We build research robots for university laboratories, and they ask for one that fetches things on its own.
Please design a mobile manipulator: a wheeled robot with an arm, a gripping hand and a mast for sensors.

1. Pick up cups and bottles up to 70 mm across from tables 700 to 900 mm high, at least 450 mm ahead of the base's front edge.
2. Lift 1 kg at full reach and 1.5 kg at half reach. Adding 1 kg at full reach may lower the grip by 3 mm at most.
3. Base no larger than 650 x 520 mm. The robot passes a 2 m high doorway and weighs under 90 kg.
4. Turn on the spot, drive forward at 1.2 m/s, and climb ramps of 1 in 12. Hold there without power, yet let one person push it when it is off.
5. Run two hours from 24 V at an average of 220 W.
6. People work beside it. A red button stops all motion, a touch at the front or rear stops the wheels, and a loaded arm must not drop when power fails.
7. Carry the main camera, 272 x 64 x 61 mm and 0.56 kg, at least 1.5 m up. It turns 140 degrees each way and tilts 40 down and 25 up.
8. House a floor laser scanner (155 x 156 x 208 mm high, 4.5 kg), a computer (210 x 130 x 90 mm), a 10-inch screen, a range camera (65 x 68 mm) and a stereo camera (180 mm wide).
9. Laboratories move sensors often, and must not have to drill.
10. Indoor use; repairs with hand tools.
11. Ten a year, at a middling price: cost matters, but less than reliability.

The maker is a small robot firm with machine tools, printers and an electronics bench, and buys in castings, mouldings, sheet work, profiles, gears, springs, coatings and circuit boards.

# The design

**What the table and the ramp ask**

1. *Loads.* The stretched arm measures 916 mm from shoulder to grip. There, 1 kg asks 9.81 x 0.916 = 9.0 N m of the shoulder; 1.5 kg at half reach asks 6.7, so full reach governs. With the arm's own weight I estimate 28 N m. On a 1 in 12 ramp, 72 kg asks 72 x 9.81 / 12 = 59 N of the wheels.

2. *Shoulder height.* An arm standing directly on a low base, 378 mm high, would have its shoulder at about 675 mm, below the lowest table. I put an equipment rack between base and arm. The deck is then at 750 mm and the shoulder at 1,047. With the grip 50 mm above a 700 mm table, the arm reaches √(916² − 297²) = 866 mm out, or 537 mm past the front pads. The price is that it cannot reach the floor.

**Keeping the driven wheels on the floor**

3. *Drive.* Two driven wheels on one line turn the base on the spot. Four roller-rimmed wheels would also move it sideways, but need twice the motors and shake a camera 1.7 m up. Four unsprung castors stop the base from pitching under its mast.

4. *Suspension.* At the foot of the ramp the castors touch 169 mm ahead of and 212 mm behind the drive wheels. A rigid wheel would hang 169 x 212 / 381 / 12 = 7.8 mm clear. Each drive unit therefore slides on two 12 mm shafts, 10 mm down and 8 up. Two 3 N/mm springs, compressed 17 mm, and the unit's 6 kg press the tyre down with 102 + 59 = 161 N.

5. *Motors and brakes.* Each gear motor gives 5 N m at 3 turns a second. On 190 mm wheels that makes 105 N in all and 1.8 m/s. Spring brakes hold 6 N m a wheel, or 126 N against the 59. A knob in the side panel draws both off by cable.

6. *Batteries.* Two 12 V, 22 Ah lead blocks hold 528 Wh, which is 2.4 hours at 220 W. Lithium would be lighter, but these 13.8 kg lie low, where a tall robot wants them, and they cost less.

**An arm that is light past the elbow**

7. *Joints.* Plain planetary gears with 0.25 degrees of play would let the grip wander 4 mm. I use strain wave reducers, each with a frameless motor and a crossed roller bearing in one drum. The large motor gives 0.5 N m x 120 x 0.7 = 42 N m, so the reducer, at 31, sets the 30 N m rating.

8. *Two drum sizes.* Three large drums (74.5 mm) work waist, shoulder and elbow; three small ones (58 mm, 5 N m) work the wrist, which needs an estimated 4.2 with 1 kg in the hand. Large drums throughout would add over 0.4 kg three times, some 0.68 m out: at least 8 N m more, which takes the shoulder past its rating.

9. *Links.* The upper arm is the longest link and carries up to the full shoulder moment. In nylon the same section would bend about forty times as much as in aluminium (1.7 against 70 GPa). Shoulder and upper arm are cored A356 castings with 3.4 mm walls, bored for the drums; the pedestal is turned. Forearm, wrists and palm carry little and are printed in PA12. The screws to their drums bear on bonded aluminium seats, so no nylon is clamped there.

10. *Power loss.* A brake in each drum adds length and weight. Instead, transistors short the motor windings. At the loaded shoulder, 28 / 120 = 0.23 N m drives about 1 A through 3 ohms; that is 3 V, or 13 rad/s at the motor and about 6 degrees a second at the arm. It sinks, but does not fall.

**Three fingers, three motors**

11. *Hand.* One motor for each joint would need six. Here one motor and screw pull two links to each fingertip: the finger pinches straight, or curls once its lower segment meets the object. At 1.3 N m a finger, the tip pad, 81 mm out, presses with 16 N. Two fingers face one, so its push sets the squeeze: at a friction of 0.5 the two sides together hold 16 N; a 1.5 kg bottle weighs 15. To hold twice that, the lone finger must push with 30 N, which takes 30 x 0.081 = 2.4 N m: a lower-geared motor, with screw, links and pins worked out to suit.

**A mast that laboratories can change**

12. *Mast.* A welded tube would need drilling for each new sensor. Slotted 30 mm profile holds nuts at any height. A portal holds the mast at 335 mm, which leaves 433 of its 768 mm free sideways: about (768/433)³ = 5.6 times stiffer, if the portal holds firmly.

13. *Head.* Pan and tilt each have a stepper and a 50 to 1 worm, which holds without power. The camera asks 0.56 x 9.81 x 0.085 = 0.47 N m at most; the stage gives 1.5.

**Guarding people**

14. *Stop and bumpers.* The button opens two relays in series and lets the wheel brakes fall in. Ten skirt panels slide 6 mm against switch strips. Braking from 0.3 m/s takes about 30 mm, so the bumpers are only the last guard. The scanner looks out through the slot above the skirt, and four sonars watch the rear, to slow the robot earlier. Reversing is held to 0.3 m/s. With people within 1 m, the controller has to hold both directions to 0.03 m/s, which it isn't set to do yet; slowing to that from 1.2 m/s, at 1 m/s², takes 0.72 m. Only 4 mm are left once the strips have shut, and down the ramp the brakes keep 126 - 59 = 67 N, or 0.93 m/s² on 72 kg: from 0.1 m/s they would take 5.4 mm, from 0.03 they take 0.5. The other 3.5 mm allow them a delay of 3.5 / 30 = 0.12 s, still to be measured; until they bite, the motors hold the speed.

15. *Cables.* Cores run through a tube in each drum. Waist and wrist joints have slip rings. Shoulder and elbow have limited swings, so their cores simply twist. The head's lead has slack behind the sensor bar for the full pan.

**Making ten a year**

- Plates and panels: laser-cut aluminium, folded where needed; the rack's windows are acrylic, the battery strap and stops galvanised steel. The floor and frame ring are 9.5 mm thick, so that their edges take the M4 threads of the skirt.
- Rack and mast: sawn profile, drilled and tapped for the rack, with bought nuts and brackets.
- Drum housings, shafts and flanges: turned; axle blocks and worm cases: milled.
- Bumper pads, corner caps, joint rings, light arm links and finger segments: printed PA12, because moulds would not pay.
- Bought: motors, reducers, bearings, wheels, castors, batteries, sensors, slip rings and switches.

**Assembly and service**

1. Fit batteries, drive units, castors and scanner to the floor plate, then the frame, power board, skirt and top plate.
2. Build the rack and its equipment; lower the deck on with the arm's foot.
3. Add portal, mast, head and cameras.
4. Build each drum on the bench, then the arm from the pedestal outward, plugging in each lead before its drum enters the link. Dress the cables, test the stop circuit and calibrate.

The batteries come out at the rear, once two bumper panels and a stop are off. A hatch under the body bands opens the power board. A drive unit comes out sideways once its side panel is off and its guide shafts' screws are out.

**Check against the brief**

- Objects and tables: met. Upright fingers stand about 36 mm from the hand's axis and open further; reach past the front is 537 mm at the lowest table.
- Payload: 1 kg at full reach isn't shown: 28 of 30 N m leaves 7% on an estimate, before the brakes and the larger reducer add their weight. The moment has to be worked out from the parts' masses, and a stronger shoulder reducer chosen if it passes 30. 1.5 kg at half reach is missed when the hand is turned right across the forearm, with the grip 265 mm off its axis: the first wrist joint then needs 4.2 + 0.5 x 9.81 x 0.265 = 5.5 N m and is rated for 5. That joint needs a reducer between the two sizes, with a drum and link ends to match. With the hand nearer in line the joint holds; the fingers' grip has little to spare until the lone one is stronger, and is to be tested.
- Sag: the links alone are estimated to give 1.5 mm, and reducers, bearings and the deck plate add to it; their share has to be worked out against the 1.5 mm that remain, and the whole is to be tested.
- Base: met, 588 x 472 mm over pads and screw heads. Doorway: met with the arm lowered, 1.76 m at the camera's highest.
- Mass: 72 kg estimated. It may prove some 6 kg heavier, still under 90; to be weighed.
- Speed and turning: met. Ramp: met on paper, but the crest uses 7.8 of the 8 mm upward travel, so a steeper one would not do. The tolerances of tyres and castors have to be set against the last 0.2 mm, and the spring seats shortened to suit; to be tested.
- Holding unpowered: met. Pushing by hand: to be tested.
- Running time: met, 2.4 hours with new batteries. At 80% of their capacity, the usual end of their life, it is 1.9, so they must be changed at 83%.
- Stop button: missed for the arm. Wheels, head and fingers stop, but the loaded arm loses its power and sinks at about 6 degrees a second. Touch sensing: met at the front, but missed at the middle of the rear for a leg or a wall. There a screw head on the body band stands 284.7 mm behind the axles and the panels 284.8, while the strips need a push of 2. The rear panels, with the plate edges behind them, must stand 6 mm further out. Bumpers protect only at the crawl of 0.03 m/s, and the brakes' delay is to be measured. Arm on power loss: the same slow sinking; to be tested. Each drum needs a spring-applied brake, for at least 2 x 0.23 = 0.46 N m in the large ones, with a release to free a trapped hand. Drums and links must grow to take the brakes, and their weight and the larger wrist reducer's have to be worked out against the shoulder's last 2 N m.
- Camera: met, 1.73 m when level, at least 150 degrees each way, 45 down and 30 up.
- Equipment: met. No drilling: met, but a new sensor's nuts slide in from a profile's end, which on the mast means lifting off the head beam. Hand tools: met for changing whole units; pressed and bonded parts need a workshop.
- Indoor use: met, since no weather reaches its open vents. Reliability: not shown; the lives of reducers, bearings and twisting cores have to be worked out.
- Price: not costed; quotes for the bought parts are needed first.

**Open points**

The model that follows does not have these changes yet:

- Arm brakes, stronger lone finger: both hold up its release.
- Larger wrist reducer: holds it up too, since the brief asks for 1.5 kg at half reach.
- Rear panels further out, crawl near people: needed before it drives among them.
- Shorter spring seats: needed before the ramp test.

design.py (build123d, millimetres) builds the pieces and their assembly, and ends with product, the parts list, where each made piece names the folder of its shop programs. Its other words: bodies: what moves as one, the first standing still; joins: how the copies of a body hold; joints: a tree, each at 0 in the pose drawn; stops: copies that meet at the end of a range; loops: pins that close a linkage; couples: gears, screws, belts and cables; rolls: how it runs on the floor; springs: their two ends; cables: drawn only; order: each copy with the way it comes from, and how far; show: about six seconds of the product at work; along: threaded on before the wire is fixed; bends: pressed aside as the other moves; yearly: how many are made in a year; spec: the ratings, loads, sizes and flows of such a product; drives: what moves each axis; tools: tool points with their payload. Part 1 of 6:

FILE: design.py
"""Mobile manipulator with sensor mast: a differential-drive base, an equipment rack
a six-axis arm with a three-finger hand, and a mast with a pan-tilt head. The front is -y."""

import math
from collections import defaultdict, namedtuple
from dataclasses import dataclass
from itertools import groupby

from build123d import *


# ---------------------------------------------------------------- stock
THIN, PANEL, SHEET, LIGHT_PLATE, PLATE, TOP_PLATE, THICK_PLATE = 1.52, 1.9, 3.04, 4.76, 6.35, 7.94, 9.53
ACRYLIC, LAMINATE = 3, 1.6
EDGE_BREAK = 0.3  # on the cut edges of the covers that a hand meets
PITCH = {2: 0.4, 2.5: 0.45, 3: 0.5, 4: 0.7, 5: 0.8, 6: 1.0, 8: 1.25, 12: 1.0}  # M12 is the fine thread of circular connectors
CLEARANCE = {2: 2.4, 2.5: 2.9, 3: 3.4, 4: 4.5, 5: 5.5, 6: 6.6, 8: 9}
CAP_HEAD = {2: 3.8, 2.5: 4.5, 3: 5.5, 4: 7, 5: 8.5, 6: 10}  # ISO 4762
BUTTON_HEAD = {3: 5.7, 4: 7.6, 5: 9.5, 6: 10.5}  # ISO 7380
KEY_SIZE = {2: 1.5, 2.5: 2, 3: 2.5, 4: 3, 5: 4, 6: 5, 8: 6}
SINK = 2.24  # ISO 10642 head, in diameters
BEARINGS = {"688": (8, 16, 5), "6800": (10, 19, 5), "6004": (20, 42, 12)}
GLUE, SLIP, PRINT_PLAY = 0.04, 0.03, 0.3  # on diameter
SEATS = {size: (bore, outside - 0.01, width) for size, (bore, outside, width) in BEARINGS.items()}  # M7 in the housing
SLIDING_SEATS = {size: outside + 0.01 for size, (_, outside, _) in BEARINGS.items()}  # G7, for a bearing that comes in on its shaft
BOARD_SPACER, WASHER = 6, (6.4, 12, 1.6)  # ISO 7089

# ---------------------------------------------------------------- base
FACET_W, SIDE_SEAM, SKIRT_T = 104, 6.4, SHEET
NOSE_Y, FRONT_FACETS = -298, (11, 36, 62)  # each facet's angle to x
TAIL_Y, REAR_FACETS = 285, (6, 20)
SKIRT_LOW, SIDE_LOW, SKIRT_HIGH, SKIRT_TOP_Z = 30, 60, 261, 262  # the wheels show under the side panels
PANEL_SCREW_IN, SIDE_SCREW_IN = 13, 26  # a side panel's rear screws stand clear of the rear bumper's room
SHOULDER_SCREW, SHOULDER_L, BUMPER_CUP = (5, 8, 2.2), 8, (11, 14, 1.5)  # shoulder, head, head height; cup, its flange, flange height
BUMPER_SEAM, BUMPER_TRAVEL, BUMPER_STRIP = 4.2, 6, (60, 9)
BUMPER_GAP = BUMPER_TRAVEL + SHOULDER_SCREW[2] + SHOULDER_L - SKIRT_T
BREAKER, BREAKER_Z, PANEL_SOCKET, CHARGER_Z = (22.2, 44.5, 45), 200, (24, 24, 18), 152  # cut-out and depth
FUSE_HOLDER, FUSE_HOLDER_Z, SWITCHES_X = (13.5, 13.5, 35), 122, 125  # the switches stand behind the middle of the far side panel
RELEASE, RELEASE_X, RELEASE_KNOB, SONAR_Z = (24, 24, 30), 40, (16, 40, 12), 170  # knob: hub, wing, height
FLOOR_Z, FRAME_Z = 87, 232
FLOOR_TOP, FRAME_TOP = FLOOR_Z + THICK_PLATE, FRAME_Z + THICK_PLATE
PANEL_SCREW_Z = (FLOOR_Z + THICK_PLATE / 2, FRAME_Z + THICK_PLATE / 2)
DRIVE_WELL, WHEEL_WELL = (58, 45), (154, 100)  # where each starts, and half its length
FRAME_WINDOW = (210, 464)
POST_D, POSTS = 19.05, ((150, -135), (140, 120))
PILLAR_W, PILLARS = 31.75, ((184, -85), (168, 140))
PAD_Z, PAD_H, PAD_T, PAD_LONG, PAD_SHORT = (107, 183), 54, 7, 100, 54
PAD_BEVEL, PAD_RIM, PAD_SCREW = 3.5, (3.5, 1.5), (12, -11)  # rim: width, height over the field; screw: from the middle of the panel and of the pad
VENT_IN, VENT_W = 20, 20
HATCH_Y, HATCH, HATCH_LAP, HATCH_SCREW_Y = 2, (290, 138), 10, 45  # over the whole base board
BODY_R, BODY_STRAIGHT, BAND_LOW, TOP_Z = 218, 65, 305, 370
RACK_Z = TOP_Z + TOP_PLATE
BAND_SCREWS = (-75, -38, 0, 38, 75)
RISER, RISER_D = (70, 105), 36  # cable way from the base to the deck

WHEEL_D, WHEEL_W, WHEEL_X, RIM_D = 190, 50, 184, 124
AXLE_Z = WHEEL_D / 2
BLOCK_X, BLOCK_W, BLOCK_L, BLOCK_BOSS, BLOCK_LIP = 100, 50, 140, 35, 3
# Each drive unit slides on two upright shafts. Its springs (2 x 3 N/mm) and its own 6 kg put 160 N on the tyre, and 100 at full droop; a 1 in 12 ramp takes 8 of the travel
WHEEL_TRAVEL, GUIDE_AT, GUIDE_BUSH = (-10, 8), (34, 56), (12, 21, 57)  # droop and bump; out along the axle and to each side; linear ball bush LM12LUU
WHEEL_SPRING, WHEEL_SPRING_FREE, WHEEL_SPRING_WIRE, SPRING_SEAT = (21, 63), 80, 2, (12.6, 16, 24, 2.5)  # outside, fitted length; seat: bore, sleeve, flange, its height
GEARBOX_D, GEARBOX_PCD, GEARBOX_SHAFT, GEARBOX_KEY = 62, 54, 12, (4, 1.8)  # key to DIN 6885
GEARBOX_L, MOTOR_AT, MOTOR_STACK = 36, (-62, 36), ((63, 125), (44, 25), (40, 8))  # the motor lies above and beside the axle; motor, brake, encoder
AXLE_INNER_SEAT, AXLE_FLANGE, WHEEL_PCD, WHEEL_PILOT, WHEEL_WEB = 10, (53, 61), 46, 24, 6
CASTORS = {"front left": (110, -191), "front right": (-110, -191), "rear left": (140, 190), "rear right": (-140, 190)}  # unsprung, so that the base cannot pitch
CASTOR_D, CASTOR_TRAIL, CASTOR_HOLES = 63, 22, (30, 25)
BATTERY_STOP, BATTERY_STOP_SCREWS = (18, 70, 75), (11.5, 27)  # foot, width, height
SCANNER_Y, SCANNER, SCANNER_HOLES = -147, (155, 156, 208), (60, 55)
BATTERY_Y, BATTERY, TERMINAL = 158.5, (181, 171, 77), (76, 14, 13)  # 6-DZF-22 blocks, lying one on the other; terminals: from the middle, cap, how deep they are sunk
BATTERY_SUNK, BATTERY_WINDOW, BATTERY_TRAY_W, STRAP_W, STRAP_FOOT = 20, (194, 173), 165, 70, 26
BATTERY_PLAY, STRAP_FOAM, PULL_TAB, PULL_TAB_X = 1.5, 2.5, (25, 30, 22), -49  # foam of 3, squeezed; tab: width, glued length, free length
TRAY, TRAY_HOLES, TRAY_STANDOFF = (266, 66), (125, 25), (7, 30, 7)  # standoff: across flats, length, thread
POWER_BOARD, POWER_HOLES, DRIVE_FUSE_AT, DRIVE_FUSE_PEG = (200, 130), ((-95, 0, 95), 60), (-70, 20), 2.4
BASE_SOCKETS = {"battery": (-89, 20), "stop": (86, 42), "scanner": (44, -12), "converter": (60, 56), "arm": (58, 39), "head driver": (88, 28), "computer": (84, -28),
                "left motor": (-52, -59), "right motor": (52, -59), "left encoder": (-18, -59), "right encoder": (18, -59), "left brake": (-80, -59), "right brake": (80, -59),
                "front bumpers": (-84, -30), "rear bumpers": (-84, -18), "sonars": (80, 11), "release": (68, -8), "charger": (88, -8)}

# ---------------------------------------------------------------- rack
Profile = namedtuple("Profile", "w mouth lip cavity floor rib core")
SLOT6, SLOT8 = Profile(20, 6.2, 1.8, 11, 3.8, 1.5, 4.2), Profile(30, 8.2, 2.2, 16.5, 6, 2.2, 6.8)  # slot 6 and slot 8 systems
SLOT_NUTS = {SLOT6: (17, 6, 3), SLOT8: (22, 8, 3.5)}  # length, thread from its end, ball
RACK_X, RACK_Y, DECK_TOP = 180, 150, 750
DECK_Z = DECK_TOP - PLATE
RAIL_Z, SIDE_RAIL_Z = (RACK_Z + 10, 545, 650, DECK_Z - 10), 525
RAIL_SCREWS, SHELF_SCREW_X, DECK_SCREWS = 100, 135, ((150, RACK_Y), (RACK_X, 60))
WINDOW_SCREW_Z = (425, 700)
CAP_LEG, CAP_FLOOR = 42, 4.8
FAN, FAN_HOLES, FAN_AT, SLOT_W, INLET = (80, 25, 76.4, 35), 71.5, (-115, 465), 4, (20, 60, 696)  # side, depth, duct, hub; inlet: slots, their length, height
BUNDLE_AT, BUNDLE_D, LEADS_AT, LEADS_D = (-22, 108), 28, (152, 95), 16
# equipment: length, width, height; middle; level
EQUIPMENT = {"Computer": ((210, 130, 90), (-45, -68), 0), "Converter": ((60, 110, 45), (122, -72), 0),
             "Head driver": ((140, 90, 50), (-70, -70), 1), "USB hub": ((100, 60, 30), (85, -80), 1), "Camera adapter": ((70, 40, 18), (-115, 75), 1),
             "Router": ((170, 110, 34), (-55, -65), 2)}
EAR = 12
SOCKET_PANEL, SOCKET_PANEL_Y, SOCKETS = (165, 170), -38, ((-5, 62), (-55, 50))

# ---------------------------------------------------------------- mast
PORTAL_X, PORTAL_H, MAST_H = 100, 305, 768
GUSSET, GUSSET_W, GUSSET_T, GUSSET_HOLE = 30, 28, 4, 19
SIDE_ARM_Z, SIDE_ARM_L, RANGE_TILT, RANGE_CAMERA, RANGE_HOLES = 1455, 113, 36, (65, 68), 24
HEAD_BEAM = (52, 195)
BAR_Z, BAR, LEDGE, BAR_SCREWS, BAR_MAST_SCREWS = 1300, (286, 57), (32, 120), (73, (14, 44)), (16, 42)
SCREEN, SCREEN_Z, SCREEN_GAP, STEREO, STEREO_HOLES = (240, 22, 170), 1263, 40, (180, 40, 36), (30, 19)
TOUCH_LEAD_X, SCREEN_KNOB = 48, (18, 13)
STOP_Z, STOP_BRACKET, STOP_HOLE, STOP_OUT, STOP_SCREWS = 803, (46, 50, 64), 22.3, 29, 20  # 22 mm panel hole to IEC 60947
CLIPS, CLIP_Z, CLIP_WALL, CLIP_TAB = (12, 7), 1205, 2.3, 1.6
FERRITE_AT, FERRITE = (-52, 140, 1478), (5.2, 11, 24)

# ---------------------------------------------------------------- head
PAN_Y, PAN, TILT, KINECT_SKEW = 88, -79, 43, 10
PAN_RANGE, TILT_RANGE = (-160, 160), (-30, 45)
CASE_X, CASE_Y, CASE_H = (-36, 24), (-26, 24), 46
WORM_RATIO, WORM_D, WORM_WHEEL_D = 50, 10, 25  # module 0.5
WORM_X = -(WORM_D + WORM_WHEEL_D) / 2
WHEEL_ROOM, WORM_ROOM, WORM_HUB, WORM_HUB_D, LIP_D = 30, 13, 15, 21, 16
WORM_BEARINGS, WORM_SHIM, STEPPER_SHAFT = (3, 38), (13, 15.9, 1), (5, 4.5, 20)  # from the stepper's face; diameter, over its flat, length
PILOT_RECESS = 2.2  # clears the stepper's pilot; the shim lies behind it, in the bearings' bore
DOG_Z, DOG_ANGLE, HEAD_STOP, HEAD_STOP_R, HEAD_STOPS, TILT_KEY = 10, -90, (3, 12), 12.45, (90, -25), 40
HEAD_STOP_OVER = 0.008  # the m6 pin's upper limit
HEAD_PIN_HOLE = 2.99  # reamed under size, to grip the 3 m6 stop pins and cheek pins
HOME_SWITCH, HOME_AT = (4, 25), (4.8, 14)
COVER_D, COVER_T, COVER_PCD = 42, 3, 36
STEPPER_W, STEPPER_L, STEPPER_HOLES, STEPPER_PILOT = 35, 30, 26, 22  # NEMA 14
CASE_FEET, CASE_SIDE_HOLES = ((19, -20), (19, 19), (-30, 0)), (14, 8)
TABLE_D, TABLE_T, HEAD_KEY = 54, 5, (3, 14, 1.8)  # key to DIN 6885
HEAD_PLATE_SCREWS = (45, 75)
CHEEK_X, CHEEK_H, CHEEK_W, CHEEK_R, SHOE_L, SHOE_LEG, SHOE_SCREWS = 28.5, 42, 44, 10, 64, 20, (13, 30)
KINECT, KINECT_BACK, KINECT_FOOT, KINECT_NECK, KINECT_HOLES = (272, 64, 38), 226, (74, 62, 15), 8, 20

# ---------------------------------------------------------------- arm
ARM_Y, MOUNT_D, MOUNT_H, MOUNT_PCD, MOUNT_BORE = 26, 76, 22, 46, 14
FOOT_H, FOOT_FLOOR, FOOT_BORE, FOOT_SPIGOT, FOOT_SCREW_Z = 64, 10, 76, (66, 12), 6  # the pedestal's spigot: bore, length
ARM_BOARD_D, ARM_BOARD_PCD = 58, 48
PEDESTAL, SHOULDER, UPPER_ARM, FOREARM, ELBOW_OFFSET = 156.5, 119, 410, 207, 10
WRIST_CHORD, WRIST_ANGLE, WRIST_STRAIGHT = 74, 55, 18
WRIST_LEG = WRIST_CHORD / 2 / math.cos(math.radians(WRIST_ANGLE / 2))
ARM_POSE = (-45, 36, 82, -154, 176, -6)
SHOULDER_SWING, ELBOW_SWING = 133, 161
SHELL_WALL, SHELL_PLAY, SHELL_GAP, SHELL_SCREWS, SHELL_SCREW_L, SHELL_SCREW_SUNK = 2.8, 0.2, 0.5, 6, 8, 0.2
SHELL_LIP, SCREW_SEAT_D = 5, 8.5  # a small joint's shells reach under its ring; the aluminium seats of the screws in nylon
CAST_WALL, CAST_STOCK, BORED_PLAY, SEAT_RELIEF = 3.4, 1.5, 0.05, 0.6
MOTOR_CAP, OUTPUT_CAP, CAP_DOME = (56, 22), (38, 12), 260  # height over the ring's middle, edge radius; the crown's radius
# sections along each link: z, x from, x to, half width, fullness (2 is an ellipse)
SHOULDER_ROWS = ((12.5, -41, 41, 41, 2), (20, -41, 41, 41, 2), (28, -41, 40.5, 41, 2), (41, -41, 33, 39.5, 2), (55, -41, 11, 36, 2.2),
                 (69, -40, -8, 33.5, 2.4), (84, -39, -14.5, 33.5, 2.4), (101, -37.5, -15.5, 36.5, 2.4), (SHOULDER, -36, -16, 37.5, 2.4))
UPPER_ROWS = ((0, 24, 52, 38, 2.5), (40, 24, 52, 35, 2.5), (85, 23.5, 51.5, 28.5, 2.5), (145, 23, 51, 25.5, 2.5), (UPPER_ARM / 2, 23, 51, 25, 2.5))
FOREARM_ROWS = ((0, 16, 36, 37.5, 2.8), (28, 15.5, 36.5, 35.5, 2.8), (56, 12.5, 37.5, 30.5, 2.7), (85, 4, 38.5, 27.5, 2.4), (115, -7.5, 39.5, 27.5, 2.2),
                (143, -17, 40.8, 30, 2), (165, -21, 41.4, 31.3, 2), (181, -21.5, 41.5, 31.5, 2), (FOREARM - 10 + SHELL_LIP, -21.5, 41.5, 31.5, 2))
# palm: z, spread of its three lobes, their radius
PALM_ROWS = ((10.5 - SHELL_LIP, 0, 31.5), (16, 0, 31.5), (22, 0, 31.5), (36, 0.06, 30.5), (53, 0.33, 27), (70, 0.66, 23), (86, 0.9, 20), (97, 0.94, 17.5), (103, 0.9, 14))
PALM_ROOF, PALM_LEDGE, HAND_BOARD_D, HAND_BOARD_PCD = 86, (34, 41, 16), 48, 41
KNUCKLE_Z, FINGERS = 122, ((41, 24, 15), (41, -24, -15), (-52, 0, 180))  # pivot x, y, heading
FINGER_SPLAY, FINGER_SWING, GRASP = 8, 33, 168
KNUCKLE_D, KNUCKLE_X, KNUCKLE_SEAT, KNUCKLE_FORK, KNUCKLE_SCREW_Z = 36, -5, -17, 16.6, -24
SPIGOT_D, SPIGOT_X, FINGER_MOTOR_Z, FINGER_MOTOR, FINGER_MOTOR_HOLES = 26, -7, -33, (16, 36), 5.75
LEVER, ROD_D, ROD_L, ROD_PIN, ROD_PIN_Z, LEAD_SCREW = 11, 7, 26, 2.5, 22.6, (4, 22)
SHOE, SHOE_PLAY, CHEEK = (5, 5.5), 0.25, (12, 13, 11)  # the crosshead's shoes: side, length; the knuckle's cheeks: width, outside, top
PHALANX_ROWS = ((10, -8.5, 8.5, 11.5, 3), (20, -9, 9.5, 12.5, 3), (35, -9, 9.5, 12.5, 3), (50, -9, 9.5, 12.5, 3), (62, -9, 9.5, 12.5, 3))
TIP_ROWS = ((50, -9, 9.5, 12.5, 3), (65, -8.5, 9.5, 12.5, 3), (82, -7, 8.5, 12.5, 3), (97, -5, 7, 11.5, 3), (106, -3.5, 5, 10, 2.8), (109, -2, 3, 7.5, 2.5))
TIP_PIVOT, TIP_CURL, TONGUE_W, LUG_R, HEEL_R, HEEL_BACK, FINGER_PIN, FINGER_PIN_L = (2.5, 55.5), 40, 7, 5.5, 7, 6.5, 3, 24
LINK_L, LINK_W, LINK_KNEE, LINK_EYE, LINK_PIN, NUT_PIN_L = 58, 4.6, (20, 4.3), (-1.4, 57.1), (2, 10), 22
FINGER_PAD, PHALANX_PAD, TIP_PAD = (28, 14, 2), (-7.5, 34, 0), (-5.4, 81, 6)  # the seats: x, z, lean
TIP_SPRING, TIP_SPRING_AT, TIP_SPRING_FREE, TIP_SPRING_WIRE, TIP_LOBE = (4.2, 16), (-3.7, 36.5), 19, 0.6, 4


@dataclass
class Drum:
    """A joint's actuator, with z toward its motor and z = 0 on the circular spline's seat. Its inside is"""

    name: str
    od: float
    shell: float  # the link round it
    ring: tuple  # diameter, width, middle
    screw_h: tuple  # radial screws, from the ring's middle: toward the motor, toward the output
    top: float
    pilot: float  # bore that centres the motor case
    ledge: float
    clamp: float
    floor: float
    web: float
    recess: tuple  # diameter, depth
    bearing: tuple  # crossed rollers: bore, outside, width
    ratio: int
    spline: tuple  # outside, width, bolt circle, holes, screw, its length
    pitch_d: float
    cup: tuple  # depth, boss, boss height, bore, bolt circle, screw, its length
    dowels: tuple  # circle, diameter, length
    hub: tuple  # diameter, top, set screw, its length
    stator: tuple  # outside, bore, end windings, slots
    stack: float
    rotor: tuple  # outside, bore, poles

    def __post_init__(self):
        self.r, self.middle = self.od / 2, self.ring[2]
        self.race_top = -self.ledge - 3.5
        self.race_low = self.race_top - self.bearing[2]
        self.bottom = self.race_low - self.clamp
        self.thread = self.bearing[1] + 1
        self.hub_low = -self.cup[0] - self.floor
        self.web_low = self.hub_low - self.web
        self.face = self.web_low - self.recess[1]
        self.nut_low = self.cup[2] - self.cup[0]
        self.rotor_z = self.hub[1] + 1.4
        self.stack_z = self.rotor_z + 2
        self.ceiling = self.stack_z + self.stack + self.stator[2] + 0.6
        self.lid = self.ceiling + LID[0]
        self.board_z = self.lid + BOARD_SPACER
        self.board_top = self.board_z + LAMINATE
        self.lead_r = (self.stator[0] + self.stator[1]) / 4
        self.case_pcd = (self.pilot + self.od) / 2
        self.tube_top = self.board_z + 0.5
        self.tube = self.tube_top - self.nut_low
        self.collar = self.bearing[0] / 2 + SHOULDER_W
        self.seal, self.seal_z = self.bearing[0] + 2, (self.bottom + self.race_low - 0.5) / 2


ROTOR_SEAT, ROTOR_SHAFT, SHAFT_BORE, TUBE_D, TUBE_WALL, NUT_BORE, FRONT_BEARING_Z = 7, 8, 5.6, 5, 0.5, 4.5, -6
SHOULDER_W, CLAMP_PITCH, CLAMP_RELIEF, CASE_FLANGE, CASE_WALL = 1.8, 0.5, 1.1, 2.5, 1.75
DOWEL_ANGLE = 30  # midway between two of the cup's screws
RACE_PROUD = 0.3  # the outer ring stands out of its seat, so that the clamp nips even one that is 0.12 under width
LID = (4, 40, 2)  # thickness under the board, across that, thickness further out
RACE_SHIM, WAVE_WASHER = 0.2, (11.6, 15.6, 0.2, 0.9)  # bore, outside, strip, fitted height
ROTOR_SHIM = (*WORM_SHIM[:2], WAVE_WASHER[3])  # lies in the washer's seat in the large drums
SEAL_CORD, SEAL_GROOVE, SEAL_GAP = 1, (0.7, 1.4), 0.15  # depth, width; squeezed by 15%
JOINT_BOARD_D, JOINT_BOARD_BORE, JOINT_BOARD_PCD = 46, 11, 34
ARM_LEAD, FINGER_LEAD, CORES = 0.8, 0.6, 6  # PTFE cores of 26 and 30 AWG; six of the first make a bunch of 2.4
CORE_WAY, CABLE_GUIDE = 3.2, (12.6, 1.5, 0.7)  # the bunch's bore at both ends of a tube; the guide's flange, its height, its spigot's length
SLIP_RING, SLIP_STUB, SLIP_LIFT, HOLDER_FOOT = (12.5, 13.5), (3.8, 5), 0.5, 4.5
READER_H, READER_GAP, READER_R = 1.63, 1.5, 11.23  # the AEDR-8300 reads 500 lines at this radius, over a gap of 1 to 2.5
OUTPUT_SENSOR_R = 8  # the MA730 reads the output's ring magnet from the side, at this radius
CODE_WHEEL, CODE_GAP, OUTPUT_MAGNET, CABLE_BUSH, BUSH_HOLE = (25, 0.8), READER_H + READER_GAP, (10, 3), (2, 4.7, 3.6), 4.5
TUBE_PLUG, LINK_PLUG, MOTOR_PLUG = (17, 8), (17, 126), (17, 36)  # sockets on the boards: radius, angle; the last two lie underneath
BULK_AT, BULK_POCKET = (17.8, 302), (9, 1)  # the capacitor under a joint board: radius, angle; its pocket in the motor case: diameter, depth
MOTOR_LEAD_AT, TUBE_LEAD_AT = -8, 50  # where the motor's leads leave its case, and where the tube's cross the board
HAND_PLUGS, ARM_PLUGS = (17.5, 10), ((21, 270), (21, 30))
LARGE = Drum("Large", od=74.5, shell=82, ring=(86, 24, -6), screw_h=(17.5, 20), top=15, pilot=63, ledge=6, clamp=4, floor=2.5, web=3.6, recess=(60, 3),
             bearing=(50, 66, 8), ratio=120, spline=(60, 6.5, 54, 12, 3, 12), pitch_d=43.2, cup=(21.4, 27.2, 3.6, 10, 19, 5, 16), dowels=(21.5, 3, 12),
             hub=(18.8, 11.1, 3, 5), stator=(60, 43, 4.5, 18), stack=10, rotor=(41.8, 33, 20))
SMALL = Drum("Small", od=58, shell=63, ring=(68, 20, -7), screw_h=(15, 15), top=13, pilot=44, ledge=5.5, clamp=3.5, floor=2, web=3.8, recess=(45, 3),
             bearing=(40, 51, 5), ratio=100, spline=(40, 5, 35, 6, 2.5, 10), pitch_d=28, cup=(17.2, 17.8, 2.4, 6, 12, 3, 12), dowels=(15.2, 2, 10),
             hub=(13, 8.6, 2, 2.5), stator=(40, 25.5, 3.6, 12), stack=8, rotor=(24.7, 17, 14))

# ================================================================ drawing aids
UP, DOWN, RIGHT, LEFT, BACK, FRONT = (0, 0, 1), (0, 0, -1), (1, 0, 0), (-1, 0, 0), (0, 1, 0), (0, -1, 0)
STANDING = (Align.CENTER, Align.CENTER, Align.MIN)
HANGING = (Align.CENTER, Align.CENTER, Align.MAX)
SIDES = (1, -1)
Bore = namedtuple("Bore", "at along d depth blind tap thread sink flat ream", defaults=(False, 0, 0, 0, False, False))


def polar(r, angle, z=0):
    return (r * math.cos(math.radians(angle)), r * math.sin(math.radians(angle)), z)


def circle_of(pcd, count, z=0, start=0):
    return [polar(pcd / 2, start + 360 * k / count, z) for k in range(count)]


def corners(x, y, z=0, middle=(0, 0)):
    return [(middle[0] + i * x, middle[1] + j * y, z) for i in SIDES for j in SIDES]


def facing(at, way):
    """A place at a point, with its z along a direction."""
    return Location(Plane(at, z_dir=way))


def passing(at, along, m, depth, sunk=False):
    """A clearance hole, countersunk if asked."""
    return Bore(at, along, CLEARANCE[m], depth, sink=SINK * m if sunk else 0)


def tapped(at, along, m, thread, blind=True):
    return Bore(at, along, round(m - PITCH[m], 2 if m < 4 else 1), thread + blind * 2 * PITCH[m], blind, m, thread)


def drill(holes):
    """Takes a table of holes out of the piece in hand; threads stand at their major diameter."""
    for _, alike in groupby(holes, key=lambda h: h[2:]):
        alike = list(alike)
        h = alike[0]
        r = (h.tap or h.d) / 2
        side = [(h.sink / 2 + 0.8, -0.8), (r, h.sink / 2 - r)] if h.sink else [(r, -0.01)]
        if h.tap and h.depth > h.thread:
            side += [(r, h.thread), (h.d / 2, h.thread)]
            r = h.d / 2
        tip = h.depth + (0.3 * h.d if h.blind and not h.flat else 0)
        tool = Solid.revolve(half_section([(0, side[0][1]), *side, (r, h.depth), (0, tip)]), 360, Axis.Z)
        add([facing(k.at, k.along) * tool for k in alike], mode=Mode.SUBTRACT)


def chamfered(points):
    """The corners of a turned profile (r, z); a third number breaks that corner."""
    out = []
    for k, p in enumerate(points):
        here = Vector(*p[:2])
        near = (points[k - 1], points[(k + 1) % len(points)]) if len(p) > 2 else ()
        out += [tuple(here + (Vector(*q[:2]) - here).normalized() * p[2])[:2] for q in near] or [p]
    return out


def half_section(points):
    return Face(Wire.make_polygon([(r, 0, z) for r, z in chamfered(points)]))


def tube_profile(bore, outside, low, high):
    return [(bore / 2, low), (outside / 2, low), (outside / 2, high), (bore / 2, high)]


def outline(points):
    """A flat face through points (x, y); a third number rounds that corner."""
    flat = [Vector(*p[:2]) for p in points]
    if sum(a.cross(b).Z for a, b in zip(flat, flat[1:] + flat[:1])) < 0:
        return outline(points[::-1])
    face = Face(Wire.make_polygon(flat))
    for r in {p[2] for p in points if len(p) > 2}:
        face = face.fillet_2d(r, [v for v in face.vertices() if any(p[2:] == (r,) and math.dist(p[:2], (v.X, v.Y)) < 1e-6 for p in points)])
    return face


def beside(points, by, closed=True):
    """The polygon or path that runs a distance to the left of the given one."""
    flat, out = [Vector(*p) for p in points], []
    for k, p in enumerate(flat):
        ways = [(b - a).normalized() for a, b, there in ((flat[k - 1], p, closed or k), (p, flat[(k + 1) % len(flat)], closed or k + 1 < len(flat))) if there]
        left = [Vector(-w.Y, w.X) for w in ways]
        mitre = (left[0] + left[-1]) / (1 + left[0].dot(left[-1]))
        out.append(tuple(p + mitre * by)[:2])
    return out


def folded(path, t, width):
    """The section of a strip that is folded along a path (x, z), its thickness to the left of it, with inside radii of one thickness."""
    turns = [(Vector(*b) - Vector(*a)).cross(Vector(*c) - Vector(*b)).Z > 0 for a, b, c in zip(path, path[1:], path[2:])]
    other = beside(path, t, closed=False)
    near = [path[0], *((*p, 2 * t if left else t) for p, left in zip(path[1:], turns)), path[-1]]
    far = [other[0], *((*p, t if left else 2 * t) for p, left in zip(other[1:], turns)), other[-1]]
    return Plane.XZ.offset(-width / 2) * outline(near + far[::-1])


def closed_curve(points):
    return Face(Wire([Edge.make_spline(points, periodic=True, parameters=list(range(len(points) + 1)))]))


def ovals(rows, wall=0):
    """Sections along z through rows (z, x from, x to, half width, fullness), or those a wall further in."""
    out = []
    for k, (z, x0, x1, half, n) in enumerate(rows):
        a, b = rows[max(k - 1, 0)], rows[min(k + 1, len(rows) - 1)]
        lean = [math.hypot(1, (b[i] - a[i]) / (b[0] - a[0])) for i in (1, 2, 3)]
        x0, x1, half = x0 + wall * lean[0], x1 - wall * lean[1], half - wall * lean[2]
        unit = [(c / (s := (abs(c) ** n + abs(d) ** n) ** (1 / n)), d / s) for c, d, _ in circle_of(2, 24, start=7.5)]
        out.append(closed_curve([Vector((x0 + x1) / 2 + u * (x1 - x0) / 2, v * half, z) for u, v in unit]))
    return out


def spot(frame, x=0, y=0, z=0):
    return [round(v, 4) for v in (frame * Pos(x, y, z)).position]


def aim(frame, way=UP):
    return [round(v, 6) for v in (frame * Pos(*way)).position - frame.position]


# ================================================================ standard parts
def make_screw(kind, m, length):
    r, tip = m / 2, 0.12 * m
    shank = [(0, -length), (r - tip, -length), (r, tip - length)]
    key, top = KEY_SIZE.get(m, 0), 0
    if kind == "Cap":
        top, head = m, [(r, 0), (CAP_HEAD[m] / 2, 0), (CAP_HEAD[m] / 2, m, 0.1 * m), (0, m)]
    elif kind == "Button":
        top, key, rim = 0.55 * m, 0.64 * m, BUTTON_HEAD[m] / 2
        head = [(r, 0), (rim, 0), (rim, 0.15 * top), (0.88 * rim, 0.5 * top), (0.66 * rim, 0.82 * top), (0.42 * rim, top), (0, top)]
    elif kind == "Countersunk":
        key, head = 0.64 * m, [(r, r - SINK * r), (SINK * r, 0), (0, 0)]
    elif kind == "Tapping":
        top, key, head = 0.75 * m, 0.6 * m, [(r, 0), (0.95 * m, 0), (0.95 * m, 0.75 * m, 0.25 * m), (0, 0.75 * m)]
    else:
        key, head = r, [(r, 0), (0, 0)]
    with BuildPart() as screw:
        revolve(half_section(shank + head), Axis.Z)
        with BuildSketch(Plane.XY.offset(top)):
            RegularPolygon(key / 2, 6, major_radius=False)
        extrude(amount=-0.4 * m, mode=Mode.SUBTRACT)
    return screw.part


def make_sleeve(bore, outside, length):
    with BuildPart() as sleeve:
        revolve(half_section(tube_profile(bore, outside, 0, length)), Axis.Z)
    return sleeve.part


def make_lock_nut():
    with BuildPart() as nut:
        with BuildSketch():
            RegularPolygon(7 / 2, 6, major_radius=False)
        extrude(amount=3.2)
        Cylinder(3.4, 5, align=STANDING)
        Hole(2)
    return nut.part


def clip_eye(d):
    """The middle of a P-clip's loop, from its screw."""
    return (d / 2 + 7.5, 0, d / 2 + CLIP_WALL)


def make_cable_clip(d):
    x, _, z = clip_eye(d)
    with BuildPart() as clip:
        with BuildSketch(Plane.XZ):
            add(outline([(-6, 0), (x, 0), (x, CLIP_TAB), (-6, CLIP_TAB)]))
            with Locations((x, z)):
                Circle(d / 2 + CLIP_WALL - 0.2)
                Circle(d / 2, mode=Mode.SUBTRACT)
        extrude(amount=6, both=True)
        Hole(5.3 / 2)
    return clip.part


def make_pin(d, length):
    with BuildPart() as pin:
        revolve(half_section([(0, 0), (d / 2, 0, 0.1 * d), (d / 2, length, 0.1 * d), (0, length)]), Axis.Z)
    return pin.part


def make_spring_pin(d, length):
    """ISO 8752, as it sits in its hole."""
    with BuildPart() as pin:
        revolve(half_section([(0.3 * d, 0), (d / 2, 0, 0.1 * d), (d / 2, length, 0.1 * d), (0.3 * d, length)]), Axis.Z)
        Box(0.12 * d, d, length, align=(Align.CENTER, Align.MAX, Align.MIN), mode=Mode.SUBTRACT)
    return pin.part


def make_o_ring(bore, cord):
    with BuildPart() as ring:
        Torus((bore + cord) / 2, cord / 2)
    return ring.part


def make_wave_washer():
    bore, outside, strip, fitted = WAVE_WASHER
    rise = fitted - strip + 0.2
    rims = [Edge.make_spline([polar(d / 2, a, rise * math.sin(math.radians(1.5 * a)) ** 2 - 0.1) for a in range(0, 360, 15)], periodic=True, parameters=list(range(25))) for d in (bore, outside)]
    with BuildPart() as washer:
        extrude(Face.make_surface_from_curves(*rims), strip, dir=UP)
    return washer.part


def make_ball_ring(size, inner):
    d, od, w = BEARINGS[size]
    split = (d + 0.32 * (od - d)) / 2
    seat, free = (d / 2, split) if inner else (od / 2, split + 0.2)
    balls = [(free, 0.35 * w), (free + 0.15 * w, w / 2), (free, 0.65 * w)]
    with BuildPart() as ring:
        revolve(half_section([(seat, 0, 0.3), (free, 0), *balls, (free, w), (seat, w, 0.3)]), Axis.Z)
    return ring.part


def make_slot_nut(p, m):
    """Lies under the lips of the slot whose face is z = 0; the slot runs along y. Its sprung ball presses on the slot's floor, so it stays where it is slid to."""
    (length, end, ball), low = SLOT_NUTS[p], p.floor + 1.4 - p.w / 2
    wide, neck = p.cavity / 2 - 0.3, p.mouth / 2 - 0.15
    half = [(neck, -0.6), (neck, -p.lip), (wide, -p.lip), (wide, low + wide - p.floor + 0.5), (p.floor - 0.5, low)]
    with BuildPart() as nut:
        extrude(Plane.XZ.offset(end) * outline(half + [(-x, z) for x, z in half[::-1]]), length, dir=BACK)
        Hole(m / 2)
        with Locations((0, length - end - ball - 1, p.floor + (ball - p.w) / 2)):
            Sphere(ball / 2)
    return nut.part


EXTERNAL_CIRCLIP_T = 1.2  # ring thickness
EXTERNAL_CIRCLIP_LUG = 4  # height of the lugs, across the ring
EXTERNAL_CIRCLIP_B = 2.6  # ring's width opposite the gap
EXTERNAL_CIRCLIP_HOLE = 2  # plier holes
EXTERNAL_CIRCLIP_WIDE = 4  # width of a lug, along the ring
EXTERNAL_CIRCLIP_GROOVE = 19  # groove diameter
EXTERNAL_CIRCLIP_GAP = 3.6  # gap between the lugs, fitted


def make_external_circlip_ring():
    inner = EXTERNAL_CIRCLIP_GROOVE / 2  # it sits on the groove's floor
    across = EXTERNAL_CIRCLIP_GAP / 2 + EXTERNAL_CIRCLIP_WIDE / 2  # from the middle to a plier hole
    with BuildPart() as ring:
        with BuildSketch() as flat:
            with Locations((0, 0.2 * EXTERNAL_CIRCLIP_B)):
                Circle(inner + 0.8 * EXTERNAL_CIRCLIP_B)  # off centre: the ring thins towards its lugs
            with Locations((-across, -0.6 * inner), (across, -0.6 * inner)):
                Rectangle(EXTERNAL_CIRCLIP_WIDE, inner + EXTERNAL_CIRCLIP_LUG, align=(Align.CENTER, Align.MAX))
            Circle(inner + EXTERNAL_CIRCLIP_LUG, mode=Mode.INTERSECT)
            Circle(inner, mode=Mode.SUBTRACT)
            Rectangle(EXTERNAL_CIRCLIP_GAP, inner + 2 * EXTERNAL_CIRCLIP_LUG, align=(Align.CENTER, Align.MAX), mode=Mode.SUBTRACT)
            fillet(flat.vertices(), 0.15 * EXTERNAL_CIRCLIP_B)
            down = math.sqrt((inner + EXTERNAL_CIRCLIP_LUG - EXTERNAL_CIRCLIP_HOLE) ** 2 - across**2)
            with Locations((-across, -down), (across, -down)):
                Circle(EXTERNAL_CIRCLIP_HOLE / 2, mode=Mode.SUBTRACT)  # for the pliers
        extrude(amount=EXTERNAL_CIRCLIP_T)
    return ring.part


EMERGENCY_STOP_D = 22  # threaded body in the hole
EMERGENCY_STOP_COLLAR = 29.5  # collar diameter
EMERGENCY_STOP_COLLAR_H = 11  # collar height
EMERGENCY_STOP_HEAD = 40  # mushroom head diameter
EMERGENCY_STOP_HEAD_H = 19  # head height
EMERGENCY_STOP_RISE = 39  # head's top above the panel, without a key
EMERGENCY_STOP_TRAVEL = 5  # travel to the latch
EMERGENCY_STOP_KEY_D = 0  # lock barrel in the head, 0 for twist release
EMERGENCY_STOP_PANEL = 2  # panel thickness that it is drawn for
EMERGENCY_STOP_MAX_PANEL = 5  # thickest panel
EMERGENCY_STOP_NUT = 29  # fixing ring diameter
EMERGENCY_STOP_NUT_H = 6  # fixing ring height
EMERGENCY_STOP_DEEP = 47  # depth behind the panel's front, without solder tabs
EMERGENCY_STOP_BLOCK_W = 10  # width of one contact block
EMERGENCY_STOP_BLOCK_L = 38  # length of the contact blocks
EMERGENCY_STOP_BLOCKS = 2  # contact blocks side by side
EMERGENCY_STOP_SCREW = 5.5  # head of a terminal screw, turned from behind (0: solder tabs)
EMERGENCY_STOP_TERM_W = 0  # solder tab's width (0: screw terminals)
EMERGENCY_STOP_TERM_T = 0  # solder tab's thickness
EMERGENCY_STOP_TERM_L = 0  # solder tab's length


def make_emergency_stop_body():
    with BuildPart() as body:
        Cylinder(EMERGENCY_STOP_COLLAR / 2, EMERGENCY_STOP_COLLAR_H, align=(Align.CENTER, Align.CENTER, Align.MIN))
        fillet(body.edges().group_by(Axis.Z)[-1], 1.2)
        Cylinder(EMERGENCY_STOP_D / 2, EMERGENCY_STOP_MAX_PANEL + EMERGENCY_STOP_NUT_H + 2, rotation=(180, 0, 0), align=(Align.CENTER, Align.CENTER, Align.MIN))
        with Locations((0, 0, EMERGENCY_STOP_COLLAR_H)):
            Cylinder(0.41 * EMERGENCY_STOP_D + 0.15, 2 * EMERGENCY_STOP_TRAVEL + 2, mode=Mode.SUBTRACT)  # the head's stem slides here
    return body.part


def make_emergency_stop_head():
    with BuildPart() as head:
        with Locations((0, 0, EMERGENCY_STOP_RISE - EMERGENCY_STOP_HEAD_H / 2)):
            Cylinder(EMERGENCY_STOP_HEAD / 2, EMERGENCY_STOP_HEAD_H)
        fillet(head.edges().group_by(Axis.Z)[-1], 0.5 * EMERGENCY_STOP_HEAD_H)
        fillet(head.edges().group_by(Axis.Z)[0], 1.5)
        with Locations((0, 0, EMERGENCY_STOP_COLLAR_H - 0.8)):
            Cylinder(0.41 * EMERGENCY_STOP_D, EMERGENCY_STOP_RISE - EMERGENCY_STOP_COLLAR_H - 2, align=(Align.CENTER, Align.CENTER, Align.MIN))
        if EMERGENCY_STOP_KEY_D:
            with Locations((0, 0, EMERGENCY_STOP_RISE - 1)):
                Cylinder(EMERGENCY_STOP_KEY_D / 2, 5, align=(Align.CENTER, Align.CENTER, Align.MIN))
            with Locations((0, 0, EMERGENCY_STOP_RISE + 4)):
                Box(2, 0.55 * EMERGENCY_STOP_KEY_D, 6, mode=Mode.SUBTRACT)  # keyway
        else:
            with BuildSketch(Plane.XY.offset(EMERGENCY_STOP_RISE)):  # arrows that show the way to turn
                for a in (0, 120, 240):
                    SlotArc(CenterArc((0, 0), 0.19 * EMERGENCY_STOP_HEAD, a, 60), 0.035 * EMERGENCY_STOP_HEAD)
                    with Locations(Location((0.19 * EMERGENCY_STOP_HEAD * math.cos(math.radians(a)), 0.19 * EMERGENCY_STOP_HEAD * math.sin(math.radians(a)), 0), (0, 0, a + 30))):
                        RegularPolygon(0.07 * EMERGENCY_STOP_HEAD, 3)
            extrude(amount=-0.7, mode=Mode.SUBTRACT)
    return head.part


def make_emergency_stop_nut():
    with BuildPart() as nut:
        with Locations((0, 0, -EMERGENCY_STOP_PANEL - EMERGENCY_STOP_NUT_H / 2)):
            Cylinder(EMERGENCY_STOP_NUT / 2, EMERGENCY_STOP_NUT_H)
            with PolarLocations(EMERGENCY_STOP_NUT / 2, 12):
                Cylinder(0.05 * EMERGENCY_STOP_NUT, EMERGENCY_STOP_NUT_H, mode=Mode.SUBTRACT)
            Cylinder(EMERGENCY_STOP_D / 2, EMERGENCY_STOP_NUT_H, mode=Mode.SUBTRACT)
    return nut.part


def make_emergency_stop_contacts():
    top = -EMERGENCY_STOP_MAX_PANEL - EMERGENCY_STOP_NUT_H - 2
    with BuildPart() as contacts:
        with Locations((0, 0, top - 3)):
            Box(EMERGENCY_STOP_COLLAR, EMERGENCY_STOP_COLLAR, 6)  # coupling on the body's end
        fillet(contacts.edges().filter_by(Axis.Z), 2)
        with Locations((0, 0, (top - 6 - EMERGENCY_STOP_DEEP) / 2)):
            with GridLocations(EMERGENCY_STOP_BLOCK_W, 0, EMERGENCY_STOP_BLOCKS, 1):
                Box(EMERGENCY_STOP_BLOCK_W - 0.3, EMERGENCY_STOP_BLOCK_L, EMERGENCY_STOP_DEEP + top - 6)
        if EMERGENCY_STOP_SCREW:
            with GridLocations(EMERGENCY_STOP_BLOCK_W, EMERGENCY_STOP_BLOCK_L, EMERGENCY_STOP_BLOCKS, 2):
                with Locations((0, 0, 8 - EMERGENCY_STOP_DEEP)):
                    Box(4.5, 12, 4.5, mode=Mode.SUBTRACT)  # the wire goes in at the block's end
            with GridLocations(EMERGENCY_STOP_BLOCK_W, EMERGENCY_STOP_BLOCK_L - 10, EMERGENCY_STOP_BLOCKS, 2):
                with Locations((0, 0, -EMERGENCY_STOP_DEEP)):
                    Cylinder(EMERGENCY_STOP_SCREW / 2 + 0.5, 6, mode=Mode.SUBTRACT)
                with Locations((0, 0, 2.2 - EMERGENCY_STOP_DEEP)):
                    Cylinder(EMERGENCY_STOP_SCREW / 2, 2.4)  # terminal screw, sunk
                with Locations((0, 0, 1 - EMERGENCY_STOP_DEEP)):
                    Box(EMERGENCY_STOP_SCREW, 1, 1.6, mode=Mode.SUBTRACT)
        else:
            with Locations((0, 0, -EMERGENCY_STOP_DEEP - EMERGENCY_STOP_TERM_L / 2)):
                with GridLocations(EMERGENCY_STOP_BLOCK_W, EMERGENCY_STOP_BLOCK_L - 1.6 * EMERGENCY_STOP_TERM_W, EMERGENCY_STOP_BLOCKS, 2):
                    Box(EMERGENCY_STOP_TERM_W, EMERGENCY_STOP_TERM_T, EMERGENCY_STOP_TERM_L)
    return contacts.part


def make_round_board(d, bore, pcd, hole):
    with BuildPart() as board:
        with BuildSketch():
            Circle(d / 2)
            Circle(bore / 2, mode=Mode.SUBTRACT)
            with Locations(*circle_of(pcd, 3, start=90)):
                Circle(hole / 2, mode=Mode.SUBTRACT)
        extrude(amount=LAMINATE)
    return board.part


def plate(blank, t, holes=()):
    with BuildPart() as piece:
        extrude(blank, t, dir=UP)
        drill(holes)
    return piece.part


def turned(profile, holes=()):
    with BuildPart() as piece:
        revolve(half_section(profile), Axis.Z)
        drill(holes)
    return piece.part


def bracket(path, t, width, holes):
    with BuildPart() as piece:
        extrude(folded(path, t, width), width, dir=FRONT)
        drill(holes)
    return piece.part


# ================================================================ base
def facet_run(y, angles, way):
    run = [(0, y)]
    for a in angles:
        run.append((run[-1][0] + polar(FACET_W, a)[0], run[-1][1] + way * polar(FACET_W, a)[1]))
    return run


RIGHT_HALF = facet_run(NOSE_Y, FRONT_FACETS, 1) + facet_run(TAIL_Y, REAR_FACETS, -1)[::-1]
SKIRT = RIGHT_HALF + [(-x, y) for x, y in RIGHT_HALF[-2:0:-1]]
LINING = beside(SKIRT, SKIRT_T)
SIDE_W = math.dist(*RIGHT_HALF[len(FRONT_FACETS):][:2])
# the front and rear facets float on their screws
BUMPERS = {"front": [k % len(SKIRT) for k in range(-len(FRONT_FACETS), len(FRONT_FACETS))], "rear": [len(SKIRT) // 2 + k for k in range(-len(REAR_FACETS), len(REAR_FACETS))]}
SIDE_PANELS = {len(FRONT_FACETS): 1, len(SKIRT) - len(FRONT_FACETS) - 1: -1}  # the way along each to its rear end
SWITCH_SIDE = len(FRONT_FACETS)


def bumper_rooms(depth=SKIRT_T + BUMPER_GAP):
    """The strips that the bumpers move in. The rear one runs out through the sides."""
    nose, tail = ([Vector(*SKIRT[k]) for k in (*facets, facets[-1] + 1)] for facets in BUMPERS.values())
    for end, inner in ((0, 1), (-1, -2)):
        tail[end] += (tail[end] - tail[inner]).normalized() * depth
    return [outline(beside(run, -1, False) + beside(run, depth, False)[::-1]) for run in (nose, tail)]


def panel_places():
    """Each skirt panel's width and frame: x along it, y up, z outward from its inner face."""
    out = []
    for a, b in zip(SKIRT, SKIRT[1:] + SKIRT[:1]):
        run = (Vector(*b) - Vector(*a)).normalized()
        outward = Vector(run.Y, -run.X)
        out.append((math.dist(a, b), Location(Plane((Vector(*a) + Vector(*b)) / 2 - outward * SKIRT_T, x_dir=run, z_dir=outward))))
    return out


def panel_screws(width, rear=0):
    return [(i * (width / 2 - (SIDE_SCREW_IN if i == rear else PANEL_SCREW_IN)), z) for i in SIDES for z in PANEL_SCREW_Z]


def panel_blank(rear=0, cut_outs=()):
    """A bumper's panel, or a side panel with its rear end to one side."""
    width, low, seam, hole = (SIDE_W, SIDE_LOW, SIDE_SEAM, CLEARANCE[4]) if rear else (FACET_W, SKIRT_LOW, BUMPER_SEAM, BUMPER_CUP[0] + 0.2)
    with BuildSketch() as blank:
        with Locations((0, (low + SKIRT_HIGH) / 2)):
            RectangleRounded(width - seam, SKIRT_HIGH - low, 1)
        with Locations(*panel_screws(width, rear)):
            Circle(hole / 2, mode=Mode.SUBTRACT)
        for at, (w, h, _) in cut_outs:
            with Locations(at):
                Rectangle(w, h, mode=Mode.SUBTRACT)
    return blank.sketch


def make_side_panel():
    return plate(panel_blank(-1), SKIRT_T)


PAD_TAPS = [tapped((PAD_SCREW[0], z + PAD_SCREW[1], SKIRT_T), DOWN, 3, SKIRT_T, False) for z in PAD_Z]


def make_bumper_panel(holes=()):
    return plate(panel_blank(), SKIRT_T, holes)


SONAR_CUT_OUT = [((0, SONAR_Z), PANEL_SOCKET)]


def make_rear_bumper_panel():
    return plate(panel_blank(cut_outs=SONAR_CUT_OUT), SKIRT_T)


CUP_SEAT = SHOULDER_L - BUMPER_GAP


def cup_profile():
    """Keeps the screw's head under the panel's face over the whole travel, and is the stop at its end."""
    (d, flange, t), bore, guide, low = BUMPER_CUP, SHOULDER_SCREW[1] / 2 + 0.4, CLEARANCE[SHOULDER_SCREW[0]] / 2, BUMPER_TRAVEL - BUMPER_GAP
    return [(guide, low), (d / 2, low, 0.5), (d / 2, -t), (flange / 2, -t), (flange / 2, 0), (d / 2, 0), (d / 2, SKIRT_T, 0.3), (bore, SKIRT_T), (bore, CUP_SEAT), (guide, CUP_SEAT)]


def make_bumper_cup():
    return turned(cup_profile())


SWITCH_CUT_OUTS = ((SWITCHES_X, BREAKER_Z), BREAKER), ((SWITCHES_X, CHARGER_Z), PANEL_SOCKET), ((SWITCHES_X, FUSE_HOLDER_Z), FUSE_HOLDER), ((RELEASE_X, BREAKER_Z), RELEASE)


def make_switch_panel():
    return plate(panel_blank(1, SWITCH_CUT_OUTS), SKIRT_T)

def make_snap_in(size, mouth, t=SKIRT_T):
    """A panel part with a rim in front of the sheet, a barb at each side behind it, and a mouth (width, height, depth) or (diameter, depth)."""
    w, h, depth = size
    with BuildPart() as part:
        Box(w + 3, h + 3, 2, align=STANDING)
        Box(w - 0.2, h - 0.2, depth, align=HANGING)
        for i in SIDES:
            extrude(Plane.XZ * outline([(i * (w / 2 - 0.2), -t), (i * (w / 2 + 0.5), -t), (i * (w / 2 - 0.2), -t - 6)]), 3, both=True)
        with Locations((0, 0, 2)):
            if len(mouth) == 3:
                Box(*mouth, align=HANGING, mode=Mode.SUBTRACT)
            else:
                Cylinder(mouth[0] / 2, mouth[1], align=HANGING, mode=Mode.SUBTRACT)
    return part.part


def make_rocker():
    with BuildPart() as rocker:
        extrude(Plane.YZ * outline([(-11, -2), (11, -2), (11, 6), (0, 4), (-11, 3)]), 8, both=True)
    return rocker.part


def make_release_knob():
    hub, wing, height = RELEASE_KNOB
    with BuildPart() as knob:
        with Locations((0, 0, -height)):
            Cylinder(hub / 2 - 0.1, height + 4, align=STANDING)
        with BuildSketch(Plane.XY.offset(4)):
            Circle(hub / 2 - 0.1)
            SlotOverall(wing, hub / 2, rotation=90)
        extrude(amount=height - 4)
    return knob.part


SHOULDER_THREAD = -SHOULDER_L, -SHOULDER_L - 7


def make_shoulder_screw():
    (d, head, high), (seat, tip) = SHOULDER_SCREW, SHOULDER_THREAD
    with BuildPart() as screw:
        revolve(half_section([(0, tip), (2, tip, 0.5), (2, seat), (d / 2, seat), (d / 2, 0), (head / 2, 0), (head / 2, high, 0.6), (0, high)]), Axis.Z)
        with BuildSketch(Plane.XY.offset(high)):
            RegularPolygon(1.25, 6, major_radius=False)
        extrude(amount=-1.8, mode=Mode.SUBTRACT)
    return screw.part


def make_strip(length, width, t):
    with BuildPart() as strip:
        Box(length, width, t, align=HANGING)
    return strip.part


BUMPER_W, PAD_FIELD = FACET_W - BUMPER_SEAM, PAD_T - PAD_RIM[1]


def pad(length, nose, screw_x, hand):
    """A bumper pad: square at the seam (x = 0), with a half-oval nose and a bevelled rim round a sunk field. hand: 1 if its y points up."""
    faces = []
    for z, less in ((0, 0), (PAD_T * 0.4, 0.5), (PAD_T, PAD_BEVEL), (PAD_T, PAD_BEVEL + PAD_RIM[0]), (PAD_FIELD, PAD_BEVEL + PAD_RIM[0] + 0.5)):
        half, neck = PAD_H / 2 - less, length - nose
        with BuildSketch(Plane.XY.offset(z)) as level:
            with BuildLine():
                Polyline((neck, half), (0, half), (0, -half), (neck, -half))
                Bezier((neck, -half), *[(neck + (nose - less) * 4 / 3, j * half) for j in (-1, 1)], (neck, half))
            make_face()
        faces.append(level.sketch.face())
    with BuildPart() as piece:
        loft(faces[:3], ruled=True)
        loft(faces[3:], ruled=True, mode=Mode.SUBTRACT)
        keys = [(x - BUMPER_SEAM / 2, hand * (PANEL_SCREW_Z[0] - PAD_Z[0]), 0) for x in (PANEL_SCREW_IN, FACET_W - PANEL_SCREW_IN) if x < length]
        drill([Bore(p, UP, 3.5, PAD_T) for p in keys])  # a key reaches the panel's screws through these
        drill([passing((screw_x, hand * PAD_SCREW[1], PAD_FIELD), DOWN, 3, PAD_FIELD, True)])
    return piece.part


def make_long_pad(hand):
    return pad(PAD_LONG - BUMPER_SEAM / 2, 24, BUMPER_W / 2 + PAD_SCREW[0], hand)


def make_short_pad(hand):
    return pad(PAD_SHORT, 30, BUMPER_W / 2 - PAD_SCREW[0], hand)


def edge_taps(row):
    """Tapped holes in a plate's edge for one row of the skirt's screws."""
    found = [(spot(at, x, z, -BUMPER_GAP * (k not in SIDE_PANELS)), aim(at, DOWN)) for k, (width, at) in enumerate(panel_places())
             for x, z in panel_screws(width, SIDE_PANELS.get(k, 0)) if z == PANEL_SCREW_Z[row]]
    return [tapped((*p[:2], THICK_PLATE / 2), way, 4, 9) for p, way in found]


POST_SPOTS, GUIDE_SPOTS = [(i * x, y, 0) for x, y in POSTS for i in SIDES], corners(BLOCK_X + GUIDE_AT[0], GUIDE_AT[1])


def floor_blank():
    """The drive units and their wheels hang in its two wells, and the batteries' tray in its window."""
    well = [(300, WHEEL_WELL[1]), (*WHEEL_WELL, 3), (WHEEL_WELL[0], DRIVE_WELL[1], 3), (*DRIVE_WELL, 5)]
    with BuildSketch() as blank:
        add(outline(LINING))
        add(bumper_rooms(), mode=Mode.SUBTRACT)
        add([outline([(i * x, j * y, *r) for j in SIDES for x, y, *r in well[::j]]) for i in SIDES], mode=Mode.SUBTRACT)
        with Locations((0, BATTERY_Y)):
            RectangleRounded(*BATTERY_WINDOW, 2, mode=Mode.SUBTRACT)
        with Locations(*POST_SPOTS, *GUIDE_SPOTS, *corners(*SCANNER_HOLES, middle=(0, SCANNER_Y))):
            Circle(7 / 2, mode=Mode.SUBTRACT)
    return blank.sketch


def pillar_spots(z=0):
    return [(i * x, y, z) for x, y in PILLARS for i in SIDES]


BATTERY_ROOM, STRAP_H = BATTERY[0] / 2 + STRAP_FOAM, 2 * BATTERY[2] + STRAP_FOAM - BATTERY_SUNK - PANEL
STRAP_END = BATTERY_ROOM + THIN + STRAP_FOOT
STRAP_SCREWS = [p[:2] for p in corners(STRAP_END - 10, STRAP_W / 2 - 12)]
BATTERY_STOPS = [Pos(0, BATTERY_Y + j * (BATTERY[1] + BATTERY_PLAY) / 2, FLOOR_TOP) * Rot(0, 0, 90 * j) for j in SIDES]
BATTERY_STOP_PATH = [(0, BATTERY_STOP[2]), (0, 0), (BATTERY_STOP[0], 0)]
BATTERY_STOP_HOLES = [passing((BATTERY_STOP_SCREWS[0], j * BATTERY_STOP_SCREWS[1], 0), UP, 4, PANEL) for j in SIDES]


def floor_holes():
    through = [p[:2] for at in CASTORS.values() for p in corners(*CASTOR_HOLES, middle=at)] + [(x, BATTERY_Y + y) for x, y in STRAP_SCREWS]
    stops = [tapped((*spot(at, *h.at)[:2], THICK_PLATE), DOWN, 4, THICK_PLATE, False) for at in BATTERY_STOPS for h in BATTERY_STOP_HOLES]
    return [tapped((x, y, THICK_PLATE), DOWN, 6, THICK_PLATE, False) for x, y in through] + stops + edge_taps(0)


def make_floor():
    return plate(floor_blank(), THICK_PLATE, floor_holes())


def frame_blank():
    with BuildSketch() as blank:
        add(outline(LINING))
        add(bumper_rooms(), mode=Mode.SUBTRACT)
        RectangleRounded(*FRAME_WINDOW, 10, mode=Mode.SUBTRACT)
        with Locations(*POST_SPOTS, *GUIDE_SPOTS, *pillar_spots()):
            Circle(7 / 2, mode=Mode.SUBTRACT)
    return blank.sketch


def frame_holes():
    return [tapped(p, UP, 4, THICK_PLATE, False) for p in corners(*TRAY_HOLES)] + edge_taps(1)


def make_frame_ring():
    return plate(frame_blank(), THICK_PLATE, frame_holes())


def skirt_top_blank():
    nose = SKIRT[-2:] + SKIRT[:3]
    with BuildSketch() as blank:
        add(outline([(*p, 3) for p in SKIRT]))
        add(bumper_rooms(BUMPER_TRAVEL), mode=Mode.SUBTRACT)
        with Locations((0, HATCH_Y)):
            RectangleRounded(*HATCH, 4, mode=Mode.SUBTRACT)
        add(outline([(*p, 3) for p in beside(nose, VENT_IN, False) + beside(nose, VENT_IN + VENT_W, False)[::-1]]), mode=Mode.SUBTRACT)
        with Locations((0, SCANNER_Y - SCANNER[1] / 2 - 2)):  # the scanner's opening runs into the hatch
            RectangleRounded(SCANNER[0] + 4, SCANNER[1] + 20, 4, align=(Align.CENTER, Align.MIN), mode=Mode.SUBTRACT)
        with Locations(*pillar_spots()):
            Circle(CLEARANCE[6] / 2, mode=Mode.SUBTRACT)
        with Locations(RISER):
            Circle(RISER_D / 2, mode=Mode.SUBTRACT)
    return blank.sketch


HATCH_SCREWS = corners((HATCH[0] + HATCH_LAP) / 2, HATCH_SCREW_Y, SHEET, (0, HATCH_Y))
HATCH_TAPS = [tapped(p, DOWN, 3, SHEET, False) for p in HATCH_SCREWS]


def make_skirt_top():
    return plate(skirt_top_blank(), SHEET, HATCH_TAPS)


def hatch_blank():
    with BuildSketch() as blank:
        with Locations((0, HATCH_Y + HATCH_LAP / 2)):
            RectangleRounded(HATCH[0] + 2 * HATCH_LAP, HATCH[1] + HATCH_LAP, 6)
        with Locations(*[p[:2] for p in HATCH_SCREWS]):
            Circle(CLEARANCE[3] / 2, mode=Mode.SUBTRACT)
    return blank.sketch


def make_fuse_cover():
    return plate(hatch_blank(), THIN)


def end_taps(length, m, thread):
    return [tapped((0, 0, 0), UP, m, thread), tapped((0, 0, length), DOWN, m, thread)]


POST_L, PILLAR_L, PILLAR_SPACER = FRAME_Z - FLOOR_TOP, TOP_Z - SKIRT_TOP_Z - SHEET, SKIRT_TOP_Z - FRAME_TOP
